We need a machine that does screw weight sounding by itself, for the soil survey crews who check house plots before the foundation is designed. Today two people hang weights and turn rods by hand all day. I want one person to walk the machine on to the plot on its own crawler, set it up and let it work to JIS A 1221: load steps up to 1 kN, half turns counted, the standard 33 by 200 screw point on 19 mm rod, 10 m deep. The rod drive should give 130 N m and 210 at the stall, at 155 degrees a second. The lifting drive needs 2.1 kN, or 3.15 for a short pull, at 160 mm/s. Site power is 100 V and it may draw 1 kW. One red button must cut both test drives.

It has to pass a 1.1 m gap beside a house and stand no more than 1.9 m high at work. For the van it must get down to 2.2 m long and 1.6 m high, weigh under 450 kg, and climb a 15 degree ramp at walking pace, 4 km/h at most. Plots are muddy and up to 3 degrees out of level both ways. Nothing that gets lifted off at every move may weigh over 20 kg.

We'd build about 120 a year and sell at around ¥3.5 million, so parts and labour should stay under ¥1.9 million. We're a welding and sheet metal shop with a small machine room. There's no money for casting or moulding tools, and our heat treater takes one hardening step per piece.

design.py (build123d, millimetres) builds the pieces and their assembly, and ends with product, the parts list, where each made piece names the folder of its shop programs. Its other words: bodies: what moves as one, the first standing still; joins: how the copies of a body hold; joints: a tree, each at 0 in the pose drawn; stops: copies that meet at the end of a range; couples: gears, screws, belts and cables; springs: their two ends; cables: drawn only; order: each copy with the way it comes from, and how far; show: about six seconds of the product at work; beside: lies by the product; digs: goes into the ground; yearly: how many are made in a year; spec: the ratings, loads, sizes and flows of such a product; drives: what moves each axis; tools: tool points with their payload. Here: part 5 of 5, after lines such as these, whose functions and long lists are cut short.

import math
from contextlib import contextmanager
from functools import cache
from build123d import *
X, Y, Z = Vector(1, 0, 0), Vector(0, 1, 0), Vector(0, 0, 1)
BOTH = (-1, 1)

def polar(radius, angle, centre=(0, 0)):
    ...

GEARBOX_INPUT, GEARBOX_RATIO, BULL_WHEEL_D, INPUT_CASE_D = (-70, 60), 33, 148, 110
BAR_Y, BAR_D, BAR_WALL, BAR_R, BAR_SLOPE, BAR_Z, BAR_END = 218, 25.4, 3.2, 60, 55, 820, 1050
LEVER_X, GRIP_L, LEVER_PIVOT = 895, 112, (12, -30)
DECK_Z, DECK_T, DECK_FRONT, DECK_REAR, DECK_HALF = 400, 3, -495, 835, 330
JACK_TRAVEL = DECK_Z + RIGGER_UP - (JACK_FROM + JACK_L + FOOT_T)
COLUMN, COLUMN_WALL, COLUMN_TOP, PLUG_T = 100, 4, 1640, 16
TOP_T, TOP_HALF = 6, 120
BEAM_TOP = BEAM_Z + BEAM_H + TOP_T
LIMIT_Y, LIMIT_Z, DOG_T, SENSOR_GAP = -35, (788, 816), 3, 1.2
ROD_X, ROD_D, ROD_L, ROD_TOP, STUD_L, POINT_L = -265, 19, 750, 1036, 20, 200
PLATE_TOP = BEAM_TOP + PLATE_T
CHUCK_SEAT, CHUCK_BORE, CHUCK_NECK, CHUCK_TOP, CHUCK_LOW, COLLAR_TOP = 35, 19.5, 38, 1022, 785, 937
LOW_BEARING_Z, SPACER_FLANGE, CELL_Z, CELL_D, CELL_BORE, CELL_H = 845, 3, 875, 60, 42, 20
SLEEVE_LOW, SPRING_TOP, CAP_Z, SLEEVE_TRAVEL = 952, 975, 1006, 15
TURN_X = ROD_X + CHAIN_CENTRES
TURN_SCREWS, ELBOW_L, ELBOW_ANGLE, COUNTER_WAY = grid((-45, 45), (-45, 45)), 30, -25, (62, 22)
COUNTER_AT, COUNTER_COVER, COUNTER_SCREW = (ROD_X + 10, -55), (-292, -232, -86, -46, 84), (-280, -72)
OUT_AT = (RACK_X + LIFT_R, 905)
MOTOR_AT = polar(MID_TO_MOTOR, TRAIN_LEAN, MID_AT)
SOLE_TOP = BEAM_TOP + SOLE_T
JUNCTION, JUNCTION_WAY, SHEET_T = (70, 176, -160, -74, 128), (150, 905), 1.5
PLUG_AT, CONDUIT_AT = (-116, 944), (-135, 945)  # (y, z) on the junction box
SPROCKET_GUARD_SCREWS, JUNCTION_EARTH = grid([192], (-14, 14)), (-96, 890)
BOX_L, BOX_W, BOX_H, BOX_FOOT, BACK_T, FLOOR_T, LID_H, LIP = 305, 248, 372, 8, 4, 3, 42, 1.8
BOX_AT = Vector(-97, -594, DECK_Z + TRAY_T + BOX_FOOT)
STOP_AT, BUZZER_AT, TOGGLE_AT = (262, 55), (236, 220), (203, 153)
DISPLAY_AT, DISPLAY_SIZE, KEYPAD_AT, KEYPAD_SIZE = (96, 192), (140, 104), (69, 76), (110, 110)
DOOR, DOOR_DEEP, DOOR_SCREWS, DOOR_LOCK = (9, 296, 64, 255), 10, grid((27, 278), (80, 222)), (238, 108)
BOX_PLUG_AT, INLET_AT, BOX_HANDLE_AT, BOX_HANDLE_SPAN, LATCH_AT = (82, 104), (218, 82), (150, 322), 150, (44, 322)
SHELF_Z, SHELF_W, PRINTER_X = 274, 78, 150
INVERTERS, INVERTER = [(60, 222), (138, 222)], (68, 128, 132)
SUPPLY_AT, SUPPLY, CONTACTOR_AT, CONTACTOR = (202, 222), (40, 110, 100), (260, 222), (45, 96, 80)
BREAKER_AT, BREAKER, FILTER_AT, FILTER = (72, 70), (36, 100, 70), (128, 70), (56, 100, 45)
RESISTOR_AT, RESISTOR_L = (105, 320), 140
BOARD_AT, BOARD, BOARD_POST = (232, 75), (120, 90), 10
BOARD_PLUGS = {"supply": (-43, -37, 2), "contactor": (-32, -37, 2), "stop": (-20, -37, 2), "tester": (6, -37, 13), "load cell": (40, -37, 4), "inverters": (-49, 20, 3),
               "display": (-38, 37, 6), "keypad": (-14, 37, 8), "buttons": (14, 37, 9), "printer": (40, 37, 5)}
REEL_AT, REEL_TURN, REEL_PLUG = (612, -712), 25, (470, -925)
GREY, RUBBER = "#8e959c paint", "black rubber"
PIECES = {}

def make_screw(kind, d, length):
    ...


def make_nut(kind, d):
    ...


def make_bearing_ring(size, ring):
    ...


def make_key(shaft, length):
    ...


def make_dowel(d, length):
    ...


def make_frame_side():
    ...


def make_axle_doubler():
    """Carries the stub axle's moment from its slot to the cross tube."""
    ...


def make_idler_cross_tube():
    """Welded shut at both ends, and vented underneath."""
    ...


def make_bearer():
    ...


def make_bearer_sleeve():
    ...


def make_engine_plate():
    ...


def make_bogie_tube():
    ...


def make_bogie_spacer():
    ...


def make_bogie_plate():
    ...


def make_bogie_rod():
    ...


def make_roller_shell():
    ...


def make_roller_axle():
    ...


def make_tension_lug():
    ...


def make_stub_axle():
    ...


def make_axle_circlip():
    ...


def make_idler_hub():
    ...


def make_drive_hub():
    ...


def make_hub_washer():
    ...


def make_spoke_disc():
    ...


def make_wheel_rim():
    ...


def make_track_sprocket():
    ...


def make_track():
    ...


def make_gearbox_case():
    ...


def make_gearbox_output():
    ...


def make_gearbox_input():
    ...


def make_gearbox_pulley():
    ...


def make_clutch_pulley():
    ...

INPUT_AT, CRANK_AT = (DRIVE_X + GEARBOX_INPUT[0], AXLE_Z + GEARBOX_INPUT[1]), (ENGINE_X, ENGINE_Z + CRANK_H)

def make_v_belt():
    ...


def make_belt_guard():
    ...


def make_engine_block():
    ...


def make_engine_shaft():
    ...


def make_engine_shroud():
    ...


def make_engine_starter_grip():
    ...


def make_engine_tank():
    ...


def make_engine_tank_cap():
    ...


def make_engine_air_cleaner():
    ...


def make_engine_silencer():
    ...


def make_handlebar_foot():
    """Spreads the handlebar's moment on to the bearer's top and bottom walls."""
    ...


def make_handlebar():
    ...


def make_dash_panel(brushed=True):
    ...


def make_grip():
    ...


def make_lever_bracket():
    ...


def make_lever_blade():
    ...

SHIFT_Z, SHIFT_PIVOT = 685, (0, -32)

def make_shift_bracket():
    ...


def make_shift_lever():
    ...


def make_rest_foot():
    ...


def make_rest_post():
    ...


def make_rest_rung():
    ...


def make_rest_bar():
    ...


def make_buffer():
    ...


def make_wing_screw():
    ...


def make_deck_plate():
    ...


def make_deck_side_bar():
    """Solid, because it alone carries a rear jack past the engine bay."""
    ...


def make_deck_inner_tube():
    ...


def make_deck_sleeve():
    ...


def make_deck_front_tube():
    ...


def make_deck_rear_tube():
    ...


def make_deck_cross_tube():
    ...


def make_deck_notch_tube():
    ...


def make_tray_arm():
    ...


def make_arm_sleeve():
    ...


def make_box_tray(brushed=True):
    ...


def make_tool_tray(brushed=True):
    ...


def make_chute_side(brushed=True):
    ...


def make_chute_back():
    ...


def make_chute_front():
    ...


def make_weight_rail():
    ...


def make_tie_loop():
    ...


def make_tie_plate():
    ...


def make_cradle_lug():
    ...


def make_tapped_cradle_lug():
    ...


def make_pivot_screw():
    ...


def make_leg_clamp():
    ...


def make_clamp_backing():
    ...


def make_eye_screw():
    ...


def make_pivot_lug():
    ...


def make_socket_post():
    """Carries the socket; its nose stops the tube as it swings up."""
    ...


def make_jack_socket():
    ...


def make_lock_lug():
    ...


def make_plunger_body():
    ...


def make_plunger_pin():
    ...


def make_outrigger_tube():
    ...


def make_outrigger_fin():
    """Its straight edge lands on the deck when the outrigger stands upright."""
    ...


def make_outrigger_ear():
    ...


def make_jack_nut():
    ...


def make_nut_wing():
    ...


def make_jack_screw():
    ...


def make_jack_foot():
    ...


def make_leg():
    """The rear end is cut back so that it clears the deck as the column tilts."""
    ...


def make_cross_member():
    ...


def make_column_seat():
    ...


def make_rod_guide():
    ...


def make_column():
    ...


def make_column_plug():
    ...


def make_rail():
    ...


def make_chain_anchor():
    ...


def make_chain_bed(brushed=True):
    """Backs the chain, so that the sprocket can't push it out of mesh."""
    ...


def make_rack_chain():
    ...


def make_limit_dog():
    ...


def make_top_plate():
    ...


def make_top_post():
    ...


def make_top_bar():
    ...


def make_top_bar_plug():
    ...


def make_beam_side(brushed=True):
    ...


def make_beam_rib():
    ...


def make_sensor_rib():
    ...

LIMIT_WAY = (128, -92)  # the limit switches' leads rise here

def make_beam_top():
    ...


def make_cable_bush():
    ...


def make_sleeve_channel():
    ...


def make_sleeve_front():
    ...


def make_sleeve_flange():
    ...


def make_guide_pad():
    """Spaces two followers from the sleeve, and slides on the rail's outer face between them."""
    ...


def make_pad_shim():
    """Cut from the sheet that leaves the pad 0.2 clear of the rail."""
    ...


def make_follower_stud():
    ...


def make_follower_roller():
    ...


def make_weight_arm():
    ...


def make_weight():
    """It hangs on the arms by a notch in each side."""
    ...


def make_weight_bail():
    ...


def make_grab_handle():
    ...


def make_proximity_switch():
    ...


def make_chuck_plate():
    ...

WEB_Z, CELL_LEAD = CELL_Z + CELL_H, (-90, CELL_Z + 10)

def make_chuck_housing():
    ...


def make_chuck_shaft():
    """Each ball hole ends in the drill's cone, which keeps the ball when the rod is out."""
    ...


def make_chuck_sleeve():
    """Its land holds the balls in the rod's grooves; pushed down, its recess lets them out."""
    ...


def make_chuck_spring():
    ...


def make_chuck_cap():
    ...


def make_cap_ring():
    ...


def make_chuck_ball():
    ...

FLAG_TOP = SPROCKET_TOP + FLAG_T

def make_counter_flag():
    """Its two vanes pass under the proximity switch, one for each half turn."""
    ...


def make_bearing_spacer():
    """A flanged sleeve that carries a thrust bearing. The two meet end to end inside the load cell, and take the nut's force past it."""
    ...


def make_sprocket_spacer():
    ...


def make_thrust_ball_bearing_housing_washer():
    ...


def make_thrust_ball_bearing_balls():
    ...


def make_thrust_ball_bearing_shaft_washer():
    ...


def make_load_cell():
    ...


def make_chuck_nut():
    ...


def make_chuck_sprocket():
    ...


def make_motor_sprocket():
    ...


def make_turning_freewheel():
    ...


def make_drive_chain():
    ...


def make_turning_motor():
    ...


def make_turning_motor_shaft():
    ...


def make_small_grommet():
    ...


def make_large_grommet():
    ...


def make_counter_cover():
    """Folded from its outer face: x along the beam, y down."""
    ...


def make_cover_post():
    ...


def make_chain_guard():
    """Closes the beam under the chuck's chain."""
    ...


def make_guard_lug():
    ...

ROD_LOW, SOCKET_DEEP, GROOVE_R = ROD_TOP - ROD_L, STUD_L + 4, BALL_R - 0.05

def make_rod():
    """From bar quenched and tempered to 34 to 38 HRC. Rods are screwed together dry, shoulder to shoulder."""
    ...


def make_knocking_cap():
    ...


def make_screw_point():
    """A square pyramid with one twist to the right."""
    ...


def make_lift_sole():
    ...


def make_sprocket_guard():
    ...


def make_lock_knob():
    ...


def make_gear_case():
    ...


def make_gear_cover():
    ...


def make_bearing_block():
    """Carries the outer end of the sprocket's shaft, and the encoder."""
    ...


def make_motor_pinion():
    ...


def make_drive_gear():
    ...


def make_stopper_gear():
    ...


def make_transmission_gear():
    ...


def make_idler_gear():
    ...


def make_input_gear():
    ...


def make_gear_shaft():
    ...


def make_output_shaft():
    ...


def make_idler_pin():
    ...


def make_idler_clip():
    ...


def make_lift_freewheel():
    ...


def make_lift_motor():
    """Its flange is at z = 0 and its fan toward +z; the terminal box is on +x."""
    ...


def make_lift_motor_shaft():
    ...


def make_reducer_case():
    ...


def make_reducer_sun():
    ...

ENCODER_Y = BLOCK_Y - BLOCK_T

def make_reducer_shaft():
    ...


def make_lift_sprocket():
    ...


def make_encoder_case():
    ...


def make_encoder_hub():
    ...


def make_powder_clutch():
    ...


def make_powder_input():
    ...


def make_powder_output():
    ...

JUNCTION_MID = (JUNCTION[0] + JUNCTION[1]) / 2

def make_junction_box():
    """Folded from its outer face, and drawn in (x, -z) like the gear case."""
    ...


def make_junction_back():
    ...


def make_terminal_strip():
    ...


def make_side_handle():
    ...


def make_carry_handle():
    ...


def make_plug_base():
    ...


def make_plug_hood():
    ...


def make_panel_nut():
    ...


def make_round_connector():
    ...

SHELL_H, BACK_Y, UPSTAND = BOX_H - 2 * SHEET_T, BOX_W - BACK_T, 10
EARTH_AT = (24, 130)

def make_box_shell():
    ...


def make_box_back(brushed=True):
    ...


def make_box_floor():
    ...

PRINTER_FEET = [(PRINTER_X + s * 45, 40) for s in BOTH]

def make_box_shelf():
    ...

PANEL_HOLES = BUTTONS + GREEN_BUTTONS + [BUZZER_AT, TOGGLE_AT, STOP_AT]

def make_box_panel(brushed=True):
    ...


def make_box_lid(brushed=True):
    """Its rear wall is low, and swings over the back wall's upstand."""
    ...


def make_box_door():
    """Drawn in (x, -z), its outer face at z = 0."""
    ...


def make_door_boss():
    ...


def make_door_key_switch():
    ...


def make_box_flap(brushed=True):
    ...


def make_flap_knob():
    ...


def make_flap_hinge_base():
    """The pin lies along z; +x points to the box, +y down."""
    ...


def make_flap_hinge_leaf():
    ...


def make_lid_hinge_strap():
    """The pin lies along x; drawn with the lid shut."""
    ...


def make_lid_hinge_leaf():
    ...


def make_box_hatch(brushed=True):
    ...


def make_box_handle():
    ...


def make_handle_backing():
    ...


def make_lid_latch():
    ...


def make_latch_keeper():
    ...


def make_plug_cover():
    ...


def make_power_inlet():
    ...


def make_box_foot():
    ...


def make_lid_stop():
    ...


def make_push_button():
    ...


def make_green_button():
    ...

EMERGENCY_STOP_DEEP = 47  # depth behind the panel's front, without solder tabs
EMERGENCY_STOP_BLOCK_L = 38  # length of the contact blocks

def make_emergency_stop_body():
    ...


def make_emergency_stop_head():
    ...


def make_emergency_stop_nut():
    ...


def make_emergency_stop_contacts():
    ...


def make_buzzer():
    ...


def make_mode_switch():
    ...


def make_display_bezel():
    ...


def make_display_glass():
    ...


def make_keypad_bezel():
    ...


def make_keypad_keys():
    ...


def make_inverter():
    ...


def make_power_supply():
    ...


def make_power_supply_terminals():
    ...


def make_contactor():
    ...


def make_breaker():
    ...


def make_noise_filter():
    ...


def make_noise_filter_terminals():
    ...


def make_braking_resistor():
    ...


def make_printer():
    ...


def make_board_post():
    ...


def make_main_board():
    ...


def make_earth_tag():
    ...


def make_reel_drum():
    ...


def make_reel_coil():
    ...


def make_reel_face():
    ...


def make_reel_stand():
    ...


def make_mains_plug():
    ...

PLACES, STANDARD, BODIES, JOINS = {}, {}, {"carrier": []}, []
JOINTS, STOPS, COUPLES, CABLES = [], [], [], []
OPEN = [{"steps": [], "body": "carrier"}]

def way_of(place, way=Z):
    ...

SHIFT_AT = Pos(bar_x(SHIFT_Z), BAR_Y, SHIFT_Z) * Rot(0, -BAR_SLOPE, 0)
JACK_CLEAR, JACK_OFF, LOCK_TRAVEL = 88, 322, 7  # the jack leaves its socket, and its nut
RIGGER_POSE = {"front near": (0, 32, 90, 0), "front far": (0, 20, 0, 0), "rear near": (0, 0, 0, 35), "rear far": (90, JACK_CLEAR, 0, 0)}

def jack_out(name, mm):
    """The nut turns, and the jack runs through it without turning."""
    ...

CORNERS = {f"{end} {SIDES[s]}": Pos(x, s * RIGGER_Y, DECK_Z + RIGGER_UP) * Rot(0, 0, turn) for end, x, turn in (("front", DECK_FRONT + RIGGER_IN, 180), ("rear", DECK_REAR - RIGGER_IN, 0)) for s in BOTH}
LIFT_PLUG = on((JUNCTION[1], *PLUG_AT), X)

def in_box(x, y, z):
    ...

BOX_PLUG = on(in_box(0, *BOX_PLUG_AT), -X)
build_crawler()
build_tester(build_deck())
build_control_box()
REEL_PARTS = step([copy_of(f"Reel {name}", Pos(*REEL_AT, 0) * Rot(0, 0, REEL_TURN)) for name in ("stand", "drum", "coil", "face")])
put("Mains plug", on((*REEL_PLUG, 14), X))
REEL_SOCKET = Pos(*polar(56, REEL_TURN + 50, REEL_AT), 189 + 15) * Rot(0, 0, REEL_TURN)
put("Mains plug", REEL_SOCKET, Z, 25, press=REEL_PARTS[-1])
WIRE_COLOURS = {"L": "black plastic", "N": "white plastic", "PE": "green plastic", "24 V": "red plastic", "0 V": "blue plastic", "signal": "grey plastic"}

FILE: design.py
def cable(d, finish, body, *points, origin=Vector()):
    """A point is (x, y, z), or (point, direction); a body's name puts the points after it on that body."""
    stations = []
    for point in points:
        if isinstance(point, str):
            body = point
        else:
            at, way = point if len(point) == 2 else (point, None)
            stations.append((body, origin + Vector(at), way))
    through = []
    for k, (body, at, way) in enumerate(stations):
        before, after = stations[max(k - 1, 0)][1], stations[min(k + 1, len(stations) - 1)][1]
        way = Vector(way) if way else sum(((b - a).normalized() for a, b in ((before, at), (at, after)) if a != b), Vector())
        through.append([body, [round(c, 1) for c in at], [round(c, 3) for c in way.normalized()]])
    CABLES.append({"d": d, "finish": finish, "through": through})


def box_wire(d, kind, *points):
    cable(d, WIRE_COLOURS[kind], "carrier", *points, origin=BOX_AT)


def terminal(at, size, end, dx=0):
    """A screw terminal on the top (1) or bottom (-1) of a device on the back wall."""
    return Vector(at[0] + dx, BACK_Y - size[2] + 24, at[1] + end * (size[1] / 2 - 12))


def board_plug(name):
    x, z, _ = BOARD_PLUGS[name]
    return Vector(BOARD_AT[0] + x, BACK_Y - BOARD_POST - 1.6, BOARD_AT[1] + z)


def wire_control_box():
    inlet, plug, tag = Vector(16, *INLET_AT), Vector(6, *BOX_PLUG_AT), Vector(EARTH_AT[0], BACK_Y - 0.8, EARTH_AT[1] - 13)
    for kind, dx in (("L", -7), ("N", 7)):
        breaker, mains, switched = ((terminal(*device, -1, dx), terminal(*device, 1, dx)) for device in ((BREAKER_AT, BREAKER), (FILTER_AT, FILTER), (CONTACTOR_AT, CONTACTOR)))
        supply = terminal(SUPPLY_AT, SUPPLY, -1, dx)
        box_wire(3, kind, (inlet + Y * dx * 0.7, X), ((36, 206 + dx, 58), -Z), ((38, 200 + dx, 30), -Z), ((52 + dx / 2, 199, 12), X), (breaker[0], Z))
        box_wire(3, kind, (breaker[1], Z), ((100 + dx, 208, 140), X), (mains[1], -Z))
        for end in (switched[0], supply):
            box_wire(3, kind, (mains[0], -Z), ((146 + dx, 208, 12), X), ((164 + dx, 190, 34), Z), ((166 + dx, 180, 120), Z), (end, Z))
        for at in INVERTERS:
            box_wire(3, kind, (switched[1], Z), ((222, 165 + dx, 300), -X), ((at[0] + 32 + dx, 140 + dx, 304), -X), (terminal(at, INVERTER, 1, dx), -Z))
    box_wire(3, "PE", (inlet + Z * 6, X), ((34, 224, 102), (0, 0.5, 1)), (tag, (0, 1, 0.6)))
    box_wire(3, "PE", (tag, -Y), ((30, 170, 112), -Y), ((26, 112, 108), (-0.3, -1, 0)), (plug + Y * 18, -X))
    for at, size, end in (*((at, INVERTER, -1) for at in INVERTERS), (SUPPLY_AT, SUPPLY, -1), (FILTER_AT, FILTER, 1)):
        lug = Vector(at[0] + size[0] / 2 - 3, BACK_Y - 16, at[1] + end * (size[1] / 2 - 12))
        box_wire(3, "PE", (tag, -Y), ((44, BACK_Y - 18, 138), X), ((lug.X - 16, BACK_Y - 16, 140), X), (lug, -Z * end))
    box_wire(5, "L", ((RESISTOR_AT[0] - 20, BACK_Y - 12, RESISTOR_AT[1] - 20), -Z), (terminal(INVERTERS[0], INVERTER, 1, 20) + Y * 80, -Z))
    for k, at in enumerate(INVERTERS):
        box_wire(8, "L", (terminal(at, INVERTER, -1, -10), -Z), ((at[0] - 14, 110, 116 - 6 * k), (-0.5, -0.8, -0.3)), (plug + Y * (8 - 10 * k), -X))
        box_wire(3, "signal", (board_plug("inverters"), -Y), ((178, 160, 112), (-0.3, -1, 0.5)), ((at[0] + 36, 136, 142), -X), (terminal(at, INVERTER, -1, 14), Z))
    for kind, dx in (("24 V", -2), ("0 V", 2)):
        box_wire(2, kind, (terminal(SUPPLY_AT, SUPPLY, -1, dx) + Y * 20, -Z), ((196 + dx, 190, 70), -Z), (board_plug("supply") + X * dx, Y))
    for name, dy in (("tester", -12), ("load cell", -19)):
        box_wire(6, "signal", (board_plug(name), -Y), ((200, 110 + dy, 60), (-1, -0.6, 0.2)), ((90, 82 + dy, 92), -X), (plug + Y * dy, -X))
    box_wire(3, "24 V", (board_plug("contactor"), -Y), ((222, 180, 70), Z), (terminal(CONTACTOR_AT, CONTACTOR, -1, 16), Z))

    def riser(d, name, x, *points):
        start = board_plug(name)
        box_wire(d, "signal", (start, -Y), ((x, 130, start.Z + 30), (0, -1, 1)), ((x, 96, 200), Z), *points)

    riser(4, "stop", 272, ((272, 96, 290), Z), ((*STOP_AT[:1], STOP_AT[1] + EMERGENCY_STOP_BLOCK_L / 2, BOX_H + 8 - EMERGENCY_STOP_DEEP), -Y))
    riser(4, "display", 180, ((180, 98, 290), Z), ((150, 160, 322), (-1, 1, 0)), ((*DISPLAY_AT, BOX_H - 24), Z))
    riser(4, "keypad", 196, ((190, 96, 296), (-0.3, 0, 1)), ((110, 100, 328), -X), ((*KEYPAD_AT, BOX_H - 12), Z))
    riser(4, "printer", 226, ((214, 100, 285), (-0.5, 0, 1)), ((190, PRINTER_FEET[0][1] + 34, SHELF_Z + 28), -Y))
    for at in PANEL_HOLES[:-1]:
        riser(2, "buttons", 250, ((250, 96, 290), Z), *[((at[0] + 18, 84, 328), (-1, -1, 0))] * (at[1] < 75), ((*at, BOX_H - 36), Z))
    box_wire(2, "signal", (board_plug("buttons"), -Y), ((DOOR_LOCK[0], 16 - DOOR_DEEP, DOOR_LOCK[1]), -Y))


def wire_carriage():
    def strip(pole):
        return (JUNCTION_MID - 28 + 8 * pole, JUNCTION[2] + SHEET_T + 12, 885)

    def way_out(dx, dz):
        return (JUNCTION_WAY[0] + dx, JUNCTION[3], JUNCTION_WAY[1] + dz)

    plug, socket = Vector(JUNCTION[1] - 6, *PLUG_AT), Vector(JUNCTION[0] + 16, *CONDUIT_AT)
    gland = Vector(TURN_X + 8, -94, PLATE_TOP + 106)
    cable(20, RUBBER, "lift", ((JUNCTION[0] - 80, *CONDUIT_AT), -X), (gland + Vector(*polar(ELBOW_L, ELBOW_ANGLE), 12), (*polar(-1, ELBOW_ANGLE), 0)))
    cable(8, RUBBER, "lift", (plug, -X), (socket, -X))
    cable(3, WIRE_COLOURS["PE"], "lift", (plug + Y * 20, -X), ((110, -92, 925), (-1, 0, -0.5)), ((JUNCTION[0] + SHEET_T + 0.8, JUNCTION_EARTH[0], JUNCTION_EARTH[1] + 13), -X))
    for pole in (3, 5):
        cable(5, RUBBER, "lift", (plug + Y * (2 * pole), -X), ((142, -112, 918), -Z), (strip(pole), -Y))
    cable(8, RUBBER, "lift", (strip(7), Y), (way_out(2.5, 2), Y), ((182, -58, 928), (1, 0, 0.8)), ((MOTOR_AT[0] + 79, -68, MOTOR_AT[1] - 32), Z))
    cable(4, RUBBER, "lift", (strip(5), Y), (way_out(-4.5, 2), Y), ((130, -54, 906), -X), ((OUT_AT[0] + 20, ENCODER_Y - 9, OUT_AT[1]), -X))
    cable(4, RUBBER, "lift", (strip(6), Y), (way_out(0, -4.8), Y), ((183, 40, 885), Y), ((183, 155, 890), Y), ((OUT_AT[0] + 38, 184, OUT_AT[1]), -X))
    for k, z in enumerate(LIMIT_Z):
        cable(4, RUBBER, "lift", ((COLUMN / 2 + DOG_T + SENSOR_GAP + 50, LIMIT_Y, z), X), ((126 + 5 * k, -62, 800 + 8 * k), -Y), ((LIMIT_WAY[0] - 2.5 + 5 * k, LIMIT_WAY[1], BEAM_TOP - TOP_T), Z),
              ((LIMIT_WAY[0] - 2.5 + 5 * k, LIMIT_WAY[1], SOLE_TOP + 4), Z), (strip(1 + k), -Y))
    hole = Vector(COUNTER_COVER[1], COUNTER_COVER[2] + COUNTER_WAY[1], PLATE_TOP + COUNTER_WAY[0])
    lead = Vector(*polar(1, CELL_LEAD[0]), 0)
    cell = Vector(ROD_X, 0, CELL_LEAD[1])
    for start, dz in (([(cell + lead * CELL_D / 2, lead), (cell + lead * 46, lead)], -2.5), ([((*COUNTER_AT, FLAG_TOP + SENSOR_GAP + 50), Z)], 2.5)):
        cable(4, RUBBER, "lift", *start, (hole + Z * dz, X), ((-165, -84, 915 + dz), (1, -0.3, 0.3)), (gland + X * dz, Z))


# The mains cord: over the box, in coils in the tool tray, and down to the reel.
CORD_COILS = [(*polar(88 - 1.5 * k, 150 - 60 * k, (600 + 4 * k, -462)), DECK_Z + 9 + 2.5 * k) for k in range(15)]
cable(8, "#b9b4a6 plastic", "carrier", (in_box(-52, *INLET_AT), -X), (-184, -368, 525), (-184, -358, 595), (-135, -352, 680), (-114, -354, 785), (-72, -358, 824), (50, -358, 826), (180, -356, 806), (226, -352, 755),
      (244, -352, 600), (290, -400, 470), (400, -450, 412), *CORD_COILS, (690, -500, 452), (668, -575, 464), (662, -636, 440), (648, -658, 330), (REEL_SOCKET.position + Z * 30, -Z))
cable(10, RUBBER, "carrier", (*polar(112, -40, REEL_AT), 44), (745, -815, 12), (690, -868, 5), (590, -902, 5), ((REEL_PLUG[0] + 30, REEL_PLUG[1], 14), -X))
wire_control_box()
# From the control box to the lift unit: along the deck, then in a free loop. The loop lies loose, and is drawn out as the carriage travels
cable(20, RUBBER, "carrier", (BOX_PLUG.position - X * 122, -X), (-285, -508, 518), (-345, -465, 535), (-345, -400, 545), (-295, -350, 530), (-187, -288, 470), ((-40, -262, 412), X), ((420, -266, 412), X),
      (560, -268, 452), (664, -268, 535), (722, -264, 673), (720, -256, 822), (672, -232, 960), (575, -208, 1025), (482, -200, 995), (442, -205, 885), (448, -198, 770), (478, -150, 702), (486, -100, 745),
      (430, -104, 860), "lift", (LIFT_PLUG.position + X * 122, -X))
wire_carriage()
SHIFT_END = polar(INPUT_CASE_D / 2, 95, INPUT_AT)
cable(6, RUBBER, "carrier", ((SHIFT_AT * Pos(-40, 0, SHIFT_PIVOT[1])).position, way_of(SHIFT_AT, -X)), (600, 214, 462), (525, 180, 405), (502, 112, 390), (508, 40, 378), (532, 4, 330), ((SHIFT_END[0], 0, SHIFT_END[1]), -Z))
for s in BOTH:  # the steering levers' Bowden cables
    cable(6, RUBBER, "carrier", ((LEVER_X - 34, s * BAR_Y, BAR_Z - 29), -X), (790, s * 236, 762), (690, s * 236, 640), (575, s * 236, 495), (505, s * 205, 445), (490, s * 140, 392), (494, s * 55, 345),
          ((*polar(INPUT_CASE_D / 2, 130, INPUT_AT)[:1], s * 25, polar(INPUT_CASE_D / 2, 130, INPUT_AT)[1]), (0.6, 0, -0.8)))


def copies(piece, shape):
    return [place * shape for place in PLACES[piece]]


if __name__ == "__main__":
    assembly = Compound(children=[
        *copies("Frame side", make_frame_side()),  # Frame side
        *copies("Bogie tube", make_bogie_tube()),  # Bogie tube
        *copies("Axle doubler", make_axle_doubler()),  # Axle doubler
        *copies("Idler cross tube", make_idler_cross_tube()),  # Idler cross tube
        *copies("Bearer", make_bearer()),  # Bearer
        *copies("Bearer sleeve", make_bearer_sleeve()),  # Bearer sleeve
        *copies("Engine plate", make_engine_plate()),  # Engine plate
        *copies("Handlebar foot", make_handlebar_foot()),  # Handlebar foot
        *copies("Handlebar", make_handlebar()),  # Handlebar
        *copies("Dash panel", make_dash_panel()),  # Dash panel
        *copies("Shift bracket", make_shift_bracket()),  # Shift bracket
        *copies("Shift lever", make_shift_lever()),  # Shift lever
        *copies("Tension lug", make_tension_lug()),  # Tension lug
        *copies("Engine block", make_engine_block()),  # Engine block
        *copies("Engine shroud", make_engine_shroud()),  # Engine shroud
        *copies("Engine starter grip", make_engine_starter_grip()),  # Engine starter grip
        *copies("Engine tank", make_engine_tank()),  # Engine tank
        *copies("Engine air cleaner", make_engine_air_cleaner()),  # Engine air cleaner
        *copies("Engine silencer", make_engine_silencer()),  # Engine silencer
        *copies("Engine tank cap", make_engine_tank_cap()),  # Engine tank cap
        *copies("Engine shaft", make_engine_shaft()),  # Engine shaft
        *copies("Clutch pulley", make_clutch_pulley()),  # Clutch pulley
        *copies("Set screw M6x8", make_screw("Set screw", 6, 8)),  # Set screw M6x8
        *copies("Hex bolt M8x20", make_screw("Hex bolt", 8, 20)),  # Hex bolt M8x20
        *copies("Gearbox output", make_gearbox_output()),  # Gearbox output
        *copies("Gearbox case", make_gearbox_case()),  # Gearbox case
        *copies("Gearbox input", make_gearbox_input()),  # Gearbox input
        *copies("Gearbox pulley", make_gearbox_pulley()),  # Gearbox pulley
        *copies("V belt", make_v_belt()),  # V belt
        *copies("Belt guard", make_belt_guard()),  # Belt guard
        *copies("Hex bolt M6x10", make_screw("Hex bolt", 6, 10)),  # Hex bolt M6x10
        *copies("Bogie rod", make_bogie_rod()),  # Bogie rod
        *copies("Hex bolt M10x16", make_screw("Hex bolt", 10, 16)),  # Hex bolt M10x16
        *copies("Stub axle", make_stub_axle()),  # Stub axle
        *copies("Lock nut M20", make_nut("Lock nut", 20)),  # Lock nut M20
        *copies("Thin nut M10", make_nut("Thin nut", 10)),  # Thin nut M10
        *copies("Hex bolt M10x50", make_screw("Hex bolt", 10, 50)),  # Hex bolt M10x50
        *copies("Idler hub", make_idler_hub()),  # Idler hub
        *copies("Spoke disc", make_spoke_disc()),  # Spoke disc
        *copies("Wheel rim", make_wheel_rim()),  # Wheel rim
        *copies("Bearing 6205 inner", make_bearing_ring("6205", "inner")),  # Bearing 6205 inner
        *copies("Bearing 6205 outer", make_bearing_ring("6205", "outer")),  # Bearing 6205 outer
        *copies("Axle circlip", make_axle_circlip()),  # Axle circlip
        *copies("Drive hub", make_drive_hub()),  # Drive hub
        *copies("Track sprocket", make_track_sprocket()),  # Track sprocket
        *copies("Hub washer", make_hub_washer()),  # Hub washer
        *copies("Hex bolt M10x25", make_screw("Hex bolt", 10, 25)),  # Hex bolt M10x25
        *copies("Bogie plate", make_bogie_plate()),  # Bogie plate
        *copies("Roller axle", make_roller_axle()),  # Roller axle
        *copies("Roller shell", make_roller_shell()),  # Roller shell
        *copies("Bogie spacer", make_bogie_spacer()),  # Bogie spacer
        *copies("Lock nut M16", make_nut("Lock nut", 16)),  # Lock nut M16
        *copies("Track", make_track()),  # Track

        *copies("Lever bracket", make_lever_bracket()),  # Lever bracket
        *copies("Lever blade", make_lever_blade()),  # Lever blade
        *copies("Grip", make_grip()),  # Grip
        *copies("Deck plate", make_deck_plate()),  # Deck plate
        *copies("Deck cross tube", make_deck_cross_tube()),  # Deck cross tube
        *copies("Deck notch tube", make_deck_notch_tube()),  # Deck notch tube
        *copies("Deck side bar", make_deck_side_bar()),  # Deck side bar
        *copies("Deck inner tube", make_deck_inner_tube()),  # Deck inner tube
        *copies("Deck sleeve", make_deck_sleeve()),  # Deck sleeve
        *copies("Deck front tube", make_deck_front_tube()),  # Deck front tube
        *copies("Deck rear tube", make_deck_rear_tube()),  # Deck rear tube
        *copies("Socket post", make_socket_post()),  # Socket post
        *copies("Jack socket", make_jack_socket()),  # Jack socket
        *copies("Pivot lug", make_pivot_lug()),  # Pivot lug
        *copies("Lock lug", make_lock_lug()),  # Lock lug
        *copies("Tie plate", make_tie_plate()),  # Tie plate
        *copies("Clamp backing", make_clamp_backing()),  # Clamp backing
        *copies("Tie loop", make_tie_loop()),  # Tie loop
        *copies("Cradle lug", make_cradle_lug()),  # Cradle lug
        *copies("Tapped cradle lug", make_tapped_cradle_lug()),  # Tapped cradle lug
        *copies("Tray arm", make_tray_arm()),  # Tray arm
        *copies("Arm sleeve", make_arm_sleeve()),  # Arm sleeve
        *copies("Weight rail", make_weight_rail()),  # Weight rail
        *copies("Chute side", make_chute_side()),  # Chute side
        *copies("Chute back", make_chute_back()),  # Chute back
        *copies("Chute front", make_chute_front()),  # Chute front
        *copies("Hex bolt M10x55", make_screw("Hex bolt", 10, 55)),  # Hex bolt M10x55
        *copies("Box tray", make_box_tray()),  # Box tray
        *copies("Hex bolt M6x35", make_screw("Hex bolt", 6, 35)),  # Hex bolt M6x35
        *copies("Lock nut M6", make_nut("Lock nut", 6)),  # Lock nut M6
        *copies("Tool tray", make_tool_tray()),  # Tool tray
        *copies("Outrigger tube", make_outrigger_tube()),  # Outrigger tube
        *copies("Outrigger fin", make_outrigger_fin()),  # Outrigger fin
        *copies("Outrigger ear", make_outrigger_ear()),  # Outrigger ear
        *copies("Jack nut", make_jack_nut()),  # Jack nut
        *copies("Nut wing", make_nut_wing()),  # Nut wing
        *copies("Jack screw", make_jack_screw()),  # Jack screw
        *copies("Jack foot", make_jack_foot()),  # Jack foot
        *copies("Hex bolt M12x35", make_screw("Hex bolt", 12, 35)),  # Hex bolt M12x35
        *copies("Lock nut M12", make_nut("Lock nut", 12)),  # Lock nut M12
        *copies("Wing screw", make_wing_screw()),  # Wing screw
        *copies("Plunger pin", make_plunger_pin()),  # Plunger pin
        *copies("Plunger body", make_plunger_body()),  # Plunger body
        *copies("Rest foot", make_rest_foot()),  # Rest foot
        *copies("Rest post", make_rest_post()),  # Rest post
        *copies("Rest rung", make_rest_rung()),  # Rest rung
        *copies("Rest bar", make_rest_bar()),  # Rest bar
        *copies("Hex bolt M6x16", make_screw("Hex bolt", 6, 16)),  # Hex bolt M6x16
        *copies("Column seat", make_column_seat()),  # Column seat
        *copies("Cross member", make_cross_member()),  # Cross member
        *copies("Leg", make_leg()),  # Leg
        *copies("Rod guide", make_rod_guide()),  # Rod guide
        *copies("Column", make_column()),  # Column
        *copies("Column plug", make_column_plug()),  # Column plug
        *copies("Rail", make_rail()),  # Rail
        *copies("Chain anchor", make_chain_anchor()),  # Chain anchor
        *copies("Limit dog", make_limit_dog()),  # Limit dog
        *copies("Chain bed", make_chain_bed()),  # Chain bed
        *copies("Rack chain", make_rack_chain()),  # Rack chain
        *copies("Hex bolt M12x30", make_screw("Hex bolt", 12, 30)),  # Hex bolt M12x30
        *copies("Buffer", make_buffer()),  # Buffer
        *copies("Beam top", make_beam_top()),  # Beam top
        *copies("Sleeve channel", make_sleeve_channel()),  # Sleeve channel
        *copies("Sleeve front", make_sleeve_front()),  # Sleeve front
        *copies("Sleeve flange", make_sleeve_flange()),  # Sleeve flange
        *copies("Beam rib", make_beam_rib()),  # Beam rib
        *copies("Sensor rib", make_sensor_rib()),  # Sensor rib
        *copies("Guard lug", make_guard_lug()),  # Guard lug
        *copies("Beam side", make_beam_side()),  # Beam side
        *copies("Weight arm", make_weight_arm()),  # Weight arm
        *copies("Pad shim", make_pad_shim()),  # Pad shim
        *copies("Guide pad", make_guide_pad()),  # Guide pad
        *copies("Follower stud", make_follower_stud()),  # Follower stud
        *copies("Follower roller", make_follower_roller()),  # Follower roller
        *copies("Thin nut M12", make_nut("Thin nut", 12)),  # Thin nut M12
        *copies("Grab handle", make_grab_handle()),  # Grab handle
        *copies("Cap screw M6x16", make_screw("Cap screw", 6, 16)),  # Cap screw M6x16
        *copies("Proximity switch", make_proximity_switch()),  # Proximity switch
        *copies("Sensor nut M12", make_nut("Sensor nut", 12)),  # Sensor nut M12
        *copies("Chain guard", make_chain_guard()),  # Chain guard
        *copies("Pan screw M5x8", make_screw("Pan screw", 5, 8)),  # Pan screw M5x8
        *copies("Top plate", make_top_plate()),  # Top plate
        *copies("Top post", make_top_post()),  # Top post
        *copies("Top bar", make_top_bar()),  # Top bar
        *copies("Top bar plug", make_top_bar_plug()),  # Top bar plug
        *copies("Cap screw M12x25", make_screw("Cap screw", 12, 25)),  # Cap screw M12x25
        *copies("Lift sole", make_lift_sole()),  # Lift sole
        *copies("Junction box", make_junction_box()),  # Junction box
        *copies("Clinch nut M5", make_nut("Clinch nut", 5)),  # Clinch nut M5
        *copies("Plug base", make_plug_base()),  # Plug base
        *copies("Pan screw M4x8", make_screw("Pan screw", 4, 8)),  # Pan screw M4x8
        *copies("Round connector", make_round_connector()),  # Round connector
        *copies("Panel nut", make_panel_nut()),  # Panel nut
        *copies("Earth tag", make_earth_tag()),  # Earth tag
        *copies("Nut M4", make_nut("Nut", 4)),  # Nut M4
        *copies("Side handle", make_side_handle()),  # Side handle
        *copies("Terminal strip", make_terminal_strip()),  # Terminal strip
        *copies("Pan screw M4x10", make_screw("Pan screw", 4, 10)),  # Pan screw M4x10
        *copies("Pan screw M3x8", make_screw("Pan screw", 3, 8)),  # Pan screw M3x8
        *copies("Cap screw M5x12", make_screw("Cap screw", 5, 12)),  # Cap screw M5x12
        *copies("Junction back", make_junction_back()),  # Junction back
        *copies("Large grommet", make_large_grommet()),  # Large grommet
        *copies("Pan screw M4x6", make_screw("Pan screw", 4, 6)),  # Pan screw M4x6
        *copies("Gear case", make_gear_case()),  # Gear case
        *copies("Bearing 6001 inner", make_bearing_ring("6001", "inner")),  # Bearing 6001 inner
        *copies("Bearing 6001 outer", make_bearing_ring("6001", "outer")),  # Bearing 6001 outer
        *copies("Lift motor", make_lift_motor()),  # Lift motor
        *copies("Lift motor shaft", make_lift_motor_shaft()),  # Lift motor shaft
        *copies("Cap screw M6x20", make_screw("Cap screw", 6, 20)),  # Cap screw M6x20
        *copies("Output shaft", make_output_shaft()),  # Output shaft
        *copies("Key 4x4x10", make_key(12, 10)),  # Key 4x4x10
        *copies("Reducer case", make_reducer_case()),  # Reducer case
        *copies("Reducer sun", make_reducer_sun()),  # Reducer sun
        *copies("Reducer shaft", make_reducer_shaft()),  # Reducer shaft
        *copies("Cap screw M5x20", make_screw("Cap screw", 5, 20)),  # Cap screw M5x20
        *copies("Transmission gear", make_transmission_gear()),  # Transmission gear
        *copies("Gear shaft", make_gear_shaft()),  # Gear shaft
        *copies("Drive gear", make_drive_gear()),  # Drive gear
        *copies("Stopper gear", make_stopper_gear()),  # Stopper gear
        *copies("Lift freewheel", make_lift_freewheel()),  # Lift freewheel
        *copies("Motor pinion", make_motor_pinion()),  # Motor pinion
        *copies("Cover dowel", make_dowel(4, 14)),  # Cover dowel
        *copies("Gear cover", make_gear_cover()),  # Gear cover
        *copies("Idler pin", make_idler_pin()),  # Idler pin
        *copies("Idler gear", make_idler_gear()),  # Idler gear
        *copies("Bearing 608 inner", make_bearing_ring("608", "inner")),  # Bearing 608 inner
        *copies("Bearing 608 outer", make_bearing_ring("608", "outer")),  # Bearing 608 outer
        *copies("Idler clip", make_idler_clip()),  # Idler clip
        *copies("Powder clutch", make_powder_clutch()),  # Powder clutch
        *copies("Powder input", make_powder_input()),  # Powder input
        *copies("Powder output", make_powder_output()),  # Powder output
        *copies("Cap screw M5x14", make_screw("Cap screw", 5, 14)),  # Cap screw M5x14
        *copies("Input gear", make_input_gear()),  # Input gear
        *copies("Cap screw M4x20", make_screw("Cap screw", 4, 20)),  # Cap screw M4x20
        *copies("Lift sprocket", make_lift_sprocket()),  # Lift sprocket
        *copies("Set screw M6x10", make_screw("Set screw", 6, 10)),  # Set screw M6x10
        *copies("Bearing block", make_bearing_block()),  # Bearing block
        *copies("Bearing 6004 inner", make_bearing_ring("6004", "inner")),  # Bearing 6004 inner
        *copies("Bearing 6004 outer", make_bearing_ring("6004", "outer")),  # Bearing 6004 outer
        *copies("Encoder case", make_encoder_case()),  # Encoder case
        *copies("Encoder hub", make_encoder_hub()),  # Encoder hub
        *copies("Set screw M3x3", make_screw("Set screw", 3, 3)),  # Set screw M3x3
        *copies("Cap screw M4x12", make_screw("Cap screw", 4, 12)),  # Cap screw M4x12
        *copies("Sunk screw M6x16", make_screw("Sunk screw", 6, 16)),  # Sunk screw M6x16
        *copies("Sprocket guard", make_sprocket_guard()),  # Sprocket guard
        *copies("Carry handle", make_carry_handle()),  # Carry handle
        *copies("Cap screw M8x20", make_screw("Cap screw", 8, 20)),  # Cap screw M8x20
        *copies("Cap screw M6x12", make_screw("Cap screw", 6, 12)),  # Cap screw M6x12
        *copies("Cable bush", make_cable_bush()),  # Cable bush
        *copies("Lock knob", make_lock_knob()),  # Lock knob
        *copies("Chuck plate", make_chuck_plate()),  # Chuck plate
        *copies("Chuck housing", make_chuck_housing()),  # Chuck housing
        *copies("Thrust ball bearing housing washer", make_thrust_ball_bearing_housing_washer()),  # Thrust ball bearing housing washer
        *copies("Thrust ball bearing balls", make_thrust_ball_bearing_balls()),  # Thrust ball bearing balls
        *copies("Thrust ball bearing shaft washer", make_thrust_ball_bearing_shaft_washer()),  # Thrust ball bearing shaft washer
        *copies("Bearing spacer", make_bearing_spacer()),  # Bearing spacer
        *copies("Bearing 6007 inner", make_bearing_ring("6007", "inner")),  # Bearing 6007 inner
        *copies("Bearing 6007 outer", make_bearing_ring("6007", "outer")),  # Bearing 6007 outer
        *copies("Load cell", make_load_cell()),  # Load cell
        *copies("Chuck shaft", make_chuck_shaft()),  # Chuck shaft
        *copies("Turning motor", make_turning_motor()),  # Turning motor
        *copies("Turning motor shaft", make_turning_motor_shaft()),  # Turning motor shaft
        *copies("Cover post", make_cover_post()),  # Cover post
        *copies("Counter cover", make_counter_cover()),  # Counter cover
        *copies("Small grommet", make_small_grommet()),  # Small grommet
        *copies("Cap screw M5x90", make_screw("Cap screw", 5, 90)),  # Cap screw M5x90
        *copies("Motor sprocket", make_motor_sprocket()),  # Motor sprocket
        *copies("Turning freewheel", make_turning_freewheel()),  # Turning freewheel
        *copies("Hex bolt M10x20", make_screw("Hex bolt", 10, 20)),  # Hex bolt M10x20
        *copies("Sprocket spacer", make_sprocket_spacer()),  # Sprocket spacer
        *copies("Key 10x8x28", make_key(35, 28)),  # Key 10x8x28
        *copies("Counter flag", make_counter_flag()),  # Counter flag
        *copies("Chuck sprocket", make_chuck_sprocket()),  # Chuck sprocket
        *copies("Chuck nut", make_chuck_nut()),  # Chuck nut
        *copies("Drive chain", make_drive_chain()),  # Drive chain
        *copies("Chuck spring", make_chuck_spring()),  # Chuck spring
        *copies("Chuck ball", make_chuck_ball()),  # Chuck ball
        *copies("Chuck sleeve", make_chuck_sleeve()),  # Chuck sleeve
        *copies("Chuck cap", make_chuck_cap()),  # Chuck cap
        *copies("Cap pin", make_dowel(6, 12)),  # Cap pin
        *copies("Cap ring", make_cap_ring()),  # Cap ring
        *copies("Cap screw M6x14", make_screw("Cap screw", 6, 14)),  # Cap screw M6x14
        *copies("Rod", make_rod()),  # Rod
        *copies("Knocking cap", make_knocking_cap()),  # Knocking cap
        *copies("Screw point", make_screw_point()),  # Screw point
        *copies("Pivot screw", make_pivot_screw()),  # Pivot screw
        *copies("Leg clamp", make_leg_clamp()),  # Leg clamp
        *copies("Eye screw", make_eye_screw()),  # Eye screw
        *copies("Weight", make_weight()),  # Weight
        *copies("Weight bail", make_weight_bail()),  # Weight bail
        *copies("Box shell", make_box_shell()),  # Box shell
        *copies("Box floor", make_box_floor()),  # Box floor
        *copies("Box shelf", make_box_shelf()),  # Box shelf
        *copies("Box back", make_box_back()),  # Box back
        *copies("Box flap", make_box_flap()),  # Box flap
        *copies("Flap hinge leaf", make_flap_hinge_leaf()),  # Flap hinge leaf
        *copies("Flap hinge base", make_flap_hinge_base()),  # Flap hinge base
        *copies("Box lid", make_box_lid()),  # Box lid
        *copies("Lid hinge leaf", make_lid_hinge_leaf()),  # Lid hinge leaf
        *copies("Lid hinge strap", make_lid_hinge_strap()),  # Lid hinge strap
        *copies("Latch keeper", make_latch_keeper()),  # Latch keeper
        *copies("Lid stop", make_lid_stop()),  # Lid stop
        *copies("Box foot", make_box_foot()),  # Box foot
        *copies("Flap knob", make_flap_knob()),  # Flap knob
        *copies("Clinch nut M4", make_nut("Clinch nut", 4)),  # Clinch nut M4
        *copies("Box handle", make_box_handle()),  # Box handle
        *copies("Lid latch", make_lid_latch()),  # Lid latch
        *copies("Handle backing", make_handle_backing()),  # Handle backing
        *copies("Pan screw M3x6", make_screw("Pan screw", 3, 6)),  # Pan screw M3x6
        *copies("Box hatch", make_box_hatch()),  # Box hatch
        *copies("Cap screw M5x8", make_screw("Cap screw", 5, 8)),  # Cap screw M5x8
        *copies("Plug cover", make_plug_cover()),  # Plug cover
        *copies("Power inlet", make_power_inlet()),  # Power inlet
        *copies("Pan screw M4x5", make_screw("Pan screw", 4, 5)),  # Pan screw M4x5
        *copies("Board post", make_board_post()),  # Board post
        *copies("Noise filter terminals", make_noise_filter_terminals()),  # Noise filter terminals
        *copies("Noise filter", make_noise_filter()),  # Noise filter
        *copies("Breaker", make_breaker()),  # Breaker
        *copies("Contactor", make_contactor()),  # Contactor
        *copies("Power supply terminals", make_power_supply_terminals()),  # Power supply terminals
        *copies("Power supply", make_power_supply()),  # Power supply
        *copies("Inverter", make_inverter()),  # Inverter
        *copies("Braking resistor", make_braking_resistor()),  # Braking resistor
        *copies("Main board", make_main_board()),  # Main board
        *copies("Printer", make_printer()),  # Printer
        *copies("Box panel", make_box_panel()),  # Box panel
        *copies("Display bezel", make_display_bezel()),  # Display bezel
        *copies("Display glass", make_display_glass()),  # Display glass
        *copies("Keypad bezel", make_keypad_bezel()),  # Keypad bezel
        *copies("Keypad keys", make_keypad_keys()),  # Keypad keys
        *copies("Push button", make_push_button()),  # Push button
        *copies("Green button", make_green_button()),  # Green button
        *copies("Buzzer", make_buzzer()),  # Buzzer
        *copies("Mode switch", make_mode_switch()),  # Mode switch
        *copies("Emergency stop body", make_emergency_stop_body()),  # Emergency stop body
        *copies("Emergency stop head", make_emergency_stop_head()),  # Emergency stop head
        *copies("Emergency stop nut", make_emergency_stop_nut()),  # Emergency stop nut
        *copies("Emergency stop contacts", make_emergency_stop_contacts()),  # Emergency stop contacts
        *copies("Box door", make_box_door()),  # Box door
        *copies("Door boss", make_door_boss()),  # Door boss
        *copies("Door key switch", make_door_key_switch()),  # Door key switch
        *copies("Pan screw M5x16", make_screw("Pan screw", 5, 16)),  # Pan screw M5x16
        *copies("Plug hood", make_plug_hood()),  # Plug hood
        *copies("Reel stand", make_reel_stand()),  # Reel stand
        *copies("Reel drum", make_reel_drum()),  # Reel drum
        *copies("Reel coil", make_reel_coil()),  # Reel coil
        *copies("Reel face", make_reel_face()),  # Reel face
        *copies("Mains plug", make_mains_plug()),  # Mains plug
    ])


def jacks_out(mm):
    return {name: angle for corner in CORNERS for name, angle in jack_out(corner, mm).items()}


STOWED = [corner for corner, pose in RIGGER_POSE.items() if not pose[0]]
product = {
    "name": "Automatic screw weight sounding machine on a crawler",
    "yearly": 120,
    "pieces": {name: PIECES[name] for name in PLACES},
    "bodies": BODIES,
    "joins": JOINS,
    "joints": JOINTS,
    "stops": STOPS,
    "couples": COUPLES,
    "springs": [{"copy": "Chuck spring-1", "from": ["chuck", [ROD_X, 0, COLLAR_TOP]], "to": ["chuck sleeve", [ROD_X, 0, SPRING_TOP]]}],
    # Rails: 100 V AC, 10 A, from the reel by the cord, inlet, 15 A earth leakage breaker and filter. The contactor feeds both inverters (200 V, 2.5 A, 4 A peak each).
    #   The lift's inverter gives the 170 W of the sinking carriage to the braking resistor. Each low-voltage and motor lead is drawn as one sheath round its cores
    #   The power supply gives 24 V, 2.5 A, to the main board, which makes 5 V, 0.4 A, for the display, and 3.3 V for its processor and the load cell.
    # Main cable (24 cores, 1.25 mm2, with earth) to the junction box: lift motor from inverter 1; turning motor from inverter 2, on through the conduit with its brake's leads;
    #   both brakes (0.4 A each) and powder clutch (0.6 A, pulsed) from the board's switches; encoder, both limit switches and turn counter to its inputs; load cell to its gauge amplifier.
    # The stop button's contacts lie in series with the contactor's coil and the brakes: it cuts both inverters, and both spring brakes close. The motors' fans are on their shafts.
    "cables": CABLES,
    "order": OPEN[0]["steps"],
    # The controller moves lift and chuck, and bars hoisting while the rod is driven. The tracks run off the petrol engine under the walker's levers; tilt and outriggers are worked by hand.
    "drives": [
        # 2.2 N m through 40:1 at 85% on the sprocket's 35.4 mm radius; the inverter gives 150% for a minute.
        # It only pulls: the carriage sinks by its own 1 kN
        {"joint": "lift", "by": ["Lift motor-1", "Lift motor shaft-1"], "rated": 2100, "peak": 3150, "speed": 160, "brake": True},
        # 2.2 N m through 50:1 and 24:18 at 89%; the inverter gives 160% at the stall.
        {"joint": "chuck", "by": ["Turning motor-1", "Turning motor shaft-1"], "rated": 130, "peak": 210, "speed": 155, "brake": True},
    ],
    "tools": [{"on": "Rod-1", "at": [ROD_X, 0, ROD_LOW], "payload_kg": 25}],  # 15 rods, for 10 m
    "digs": ["Screw point-1", "Rod-1"],
    "beside": REEL_PARTS,
    "show": [
        {"move": {"far track": 360, **{f"{corner} wing screw": 360 for corner in STOWED}}, "seconds": 0.6},
        {"move": jacks_out(JACK_CLEAR), "seconds": 0.4},
        {"move": {f"{corner} outrigger": 90 for corner in STOWED}, "seconds": 0.7},
        {"move": {**jacks_out(JACK_TRAVEL), **{f"{corner} lock": LOCK_TRAVEL for corner in STOWED}}, "seconds": 0.5},
        {"move": {"lift": 480}, "seconds": 1},
        {"move": {"lift": -70}, "seconds": 1},
        {"move": {"lift": -270, "chuck": 1080}, "seconds": 2, "steady": True},
    ],
    "spec": {"grams": 380000, "volts": 100, "watts": 1000, "loads": [{"on": "Rod-1", "newtons": 1000, "way": [0, 0, 1], "at": [ROD_X, 0, ROD_LOW]}]},
}
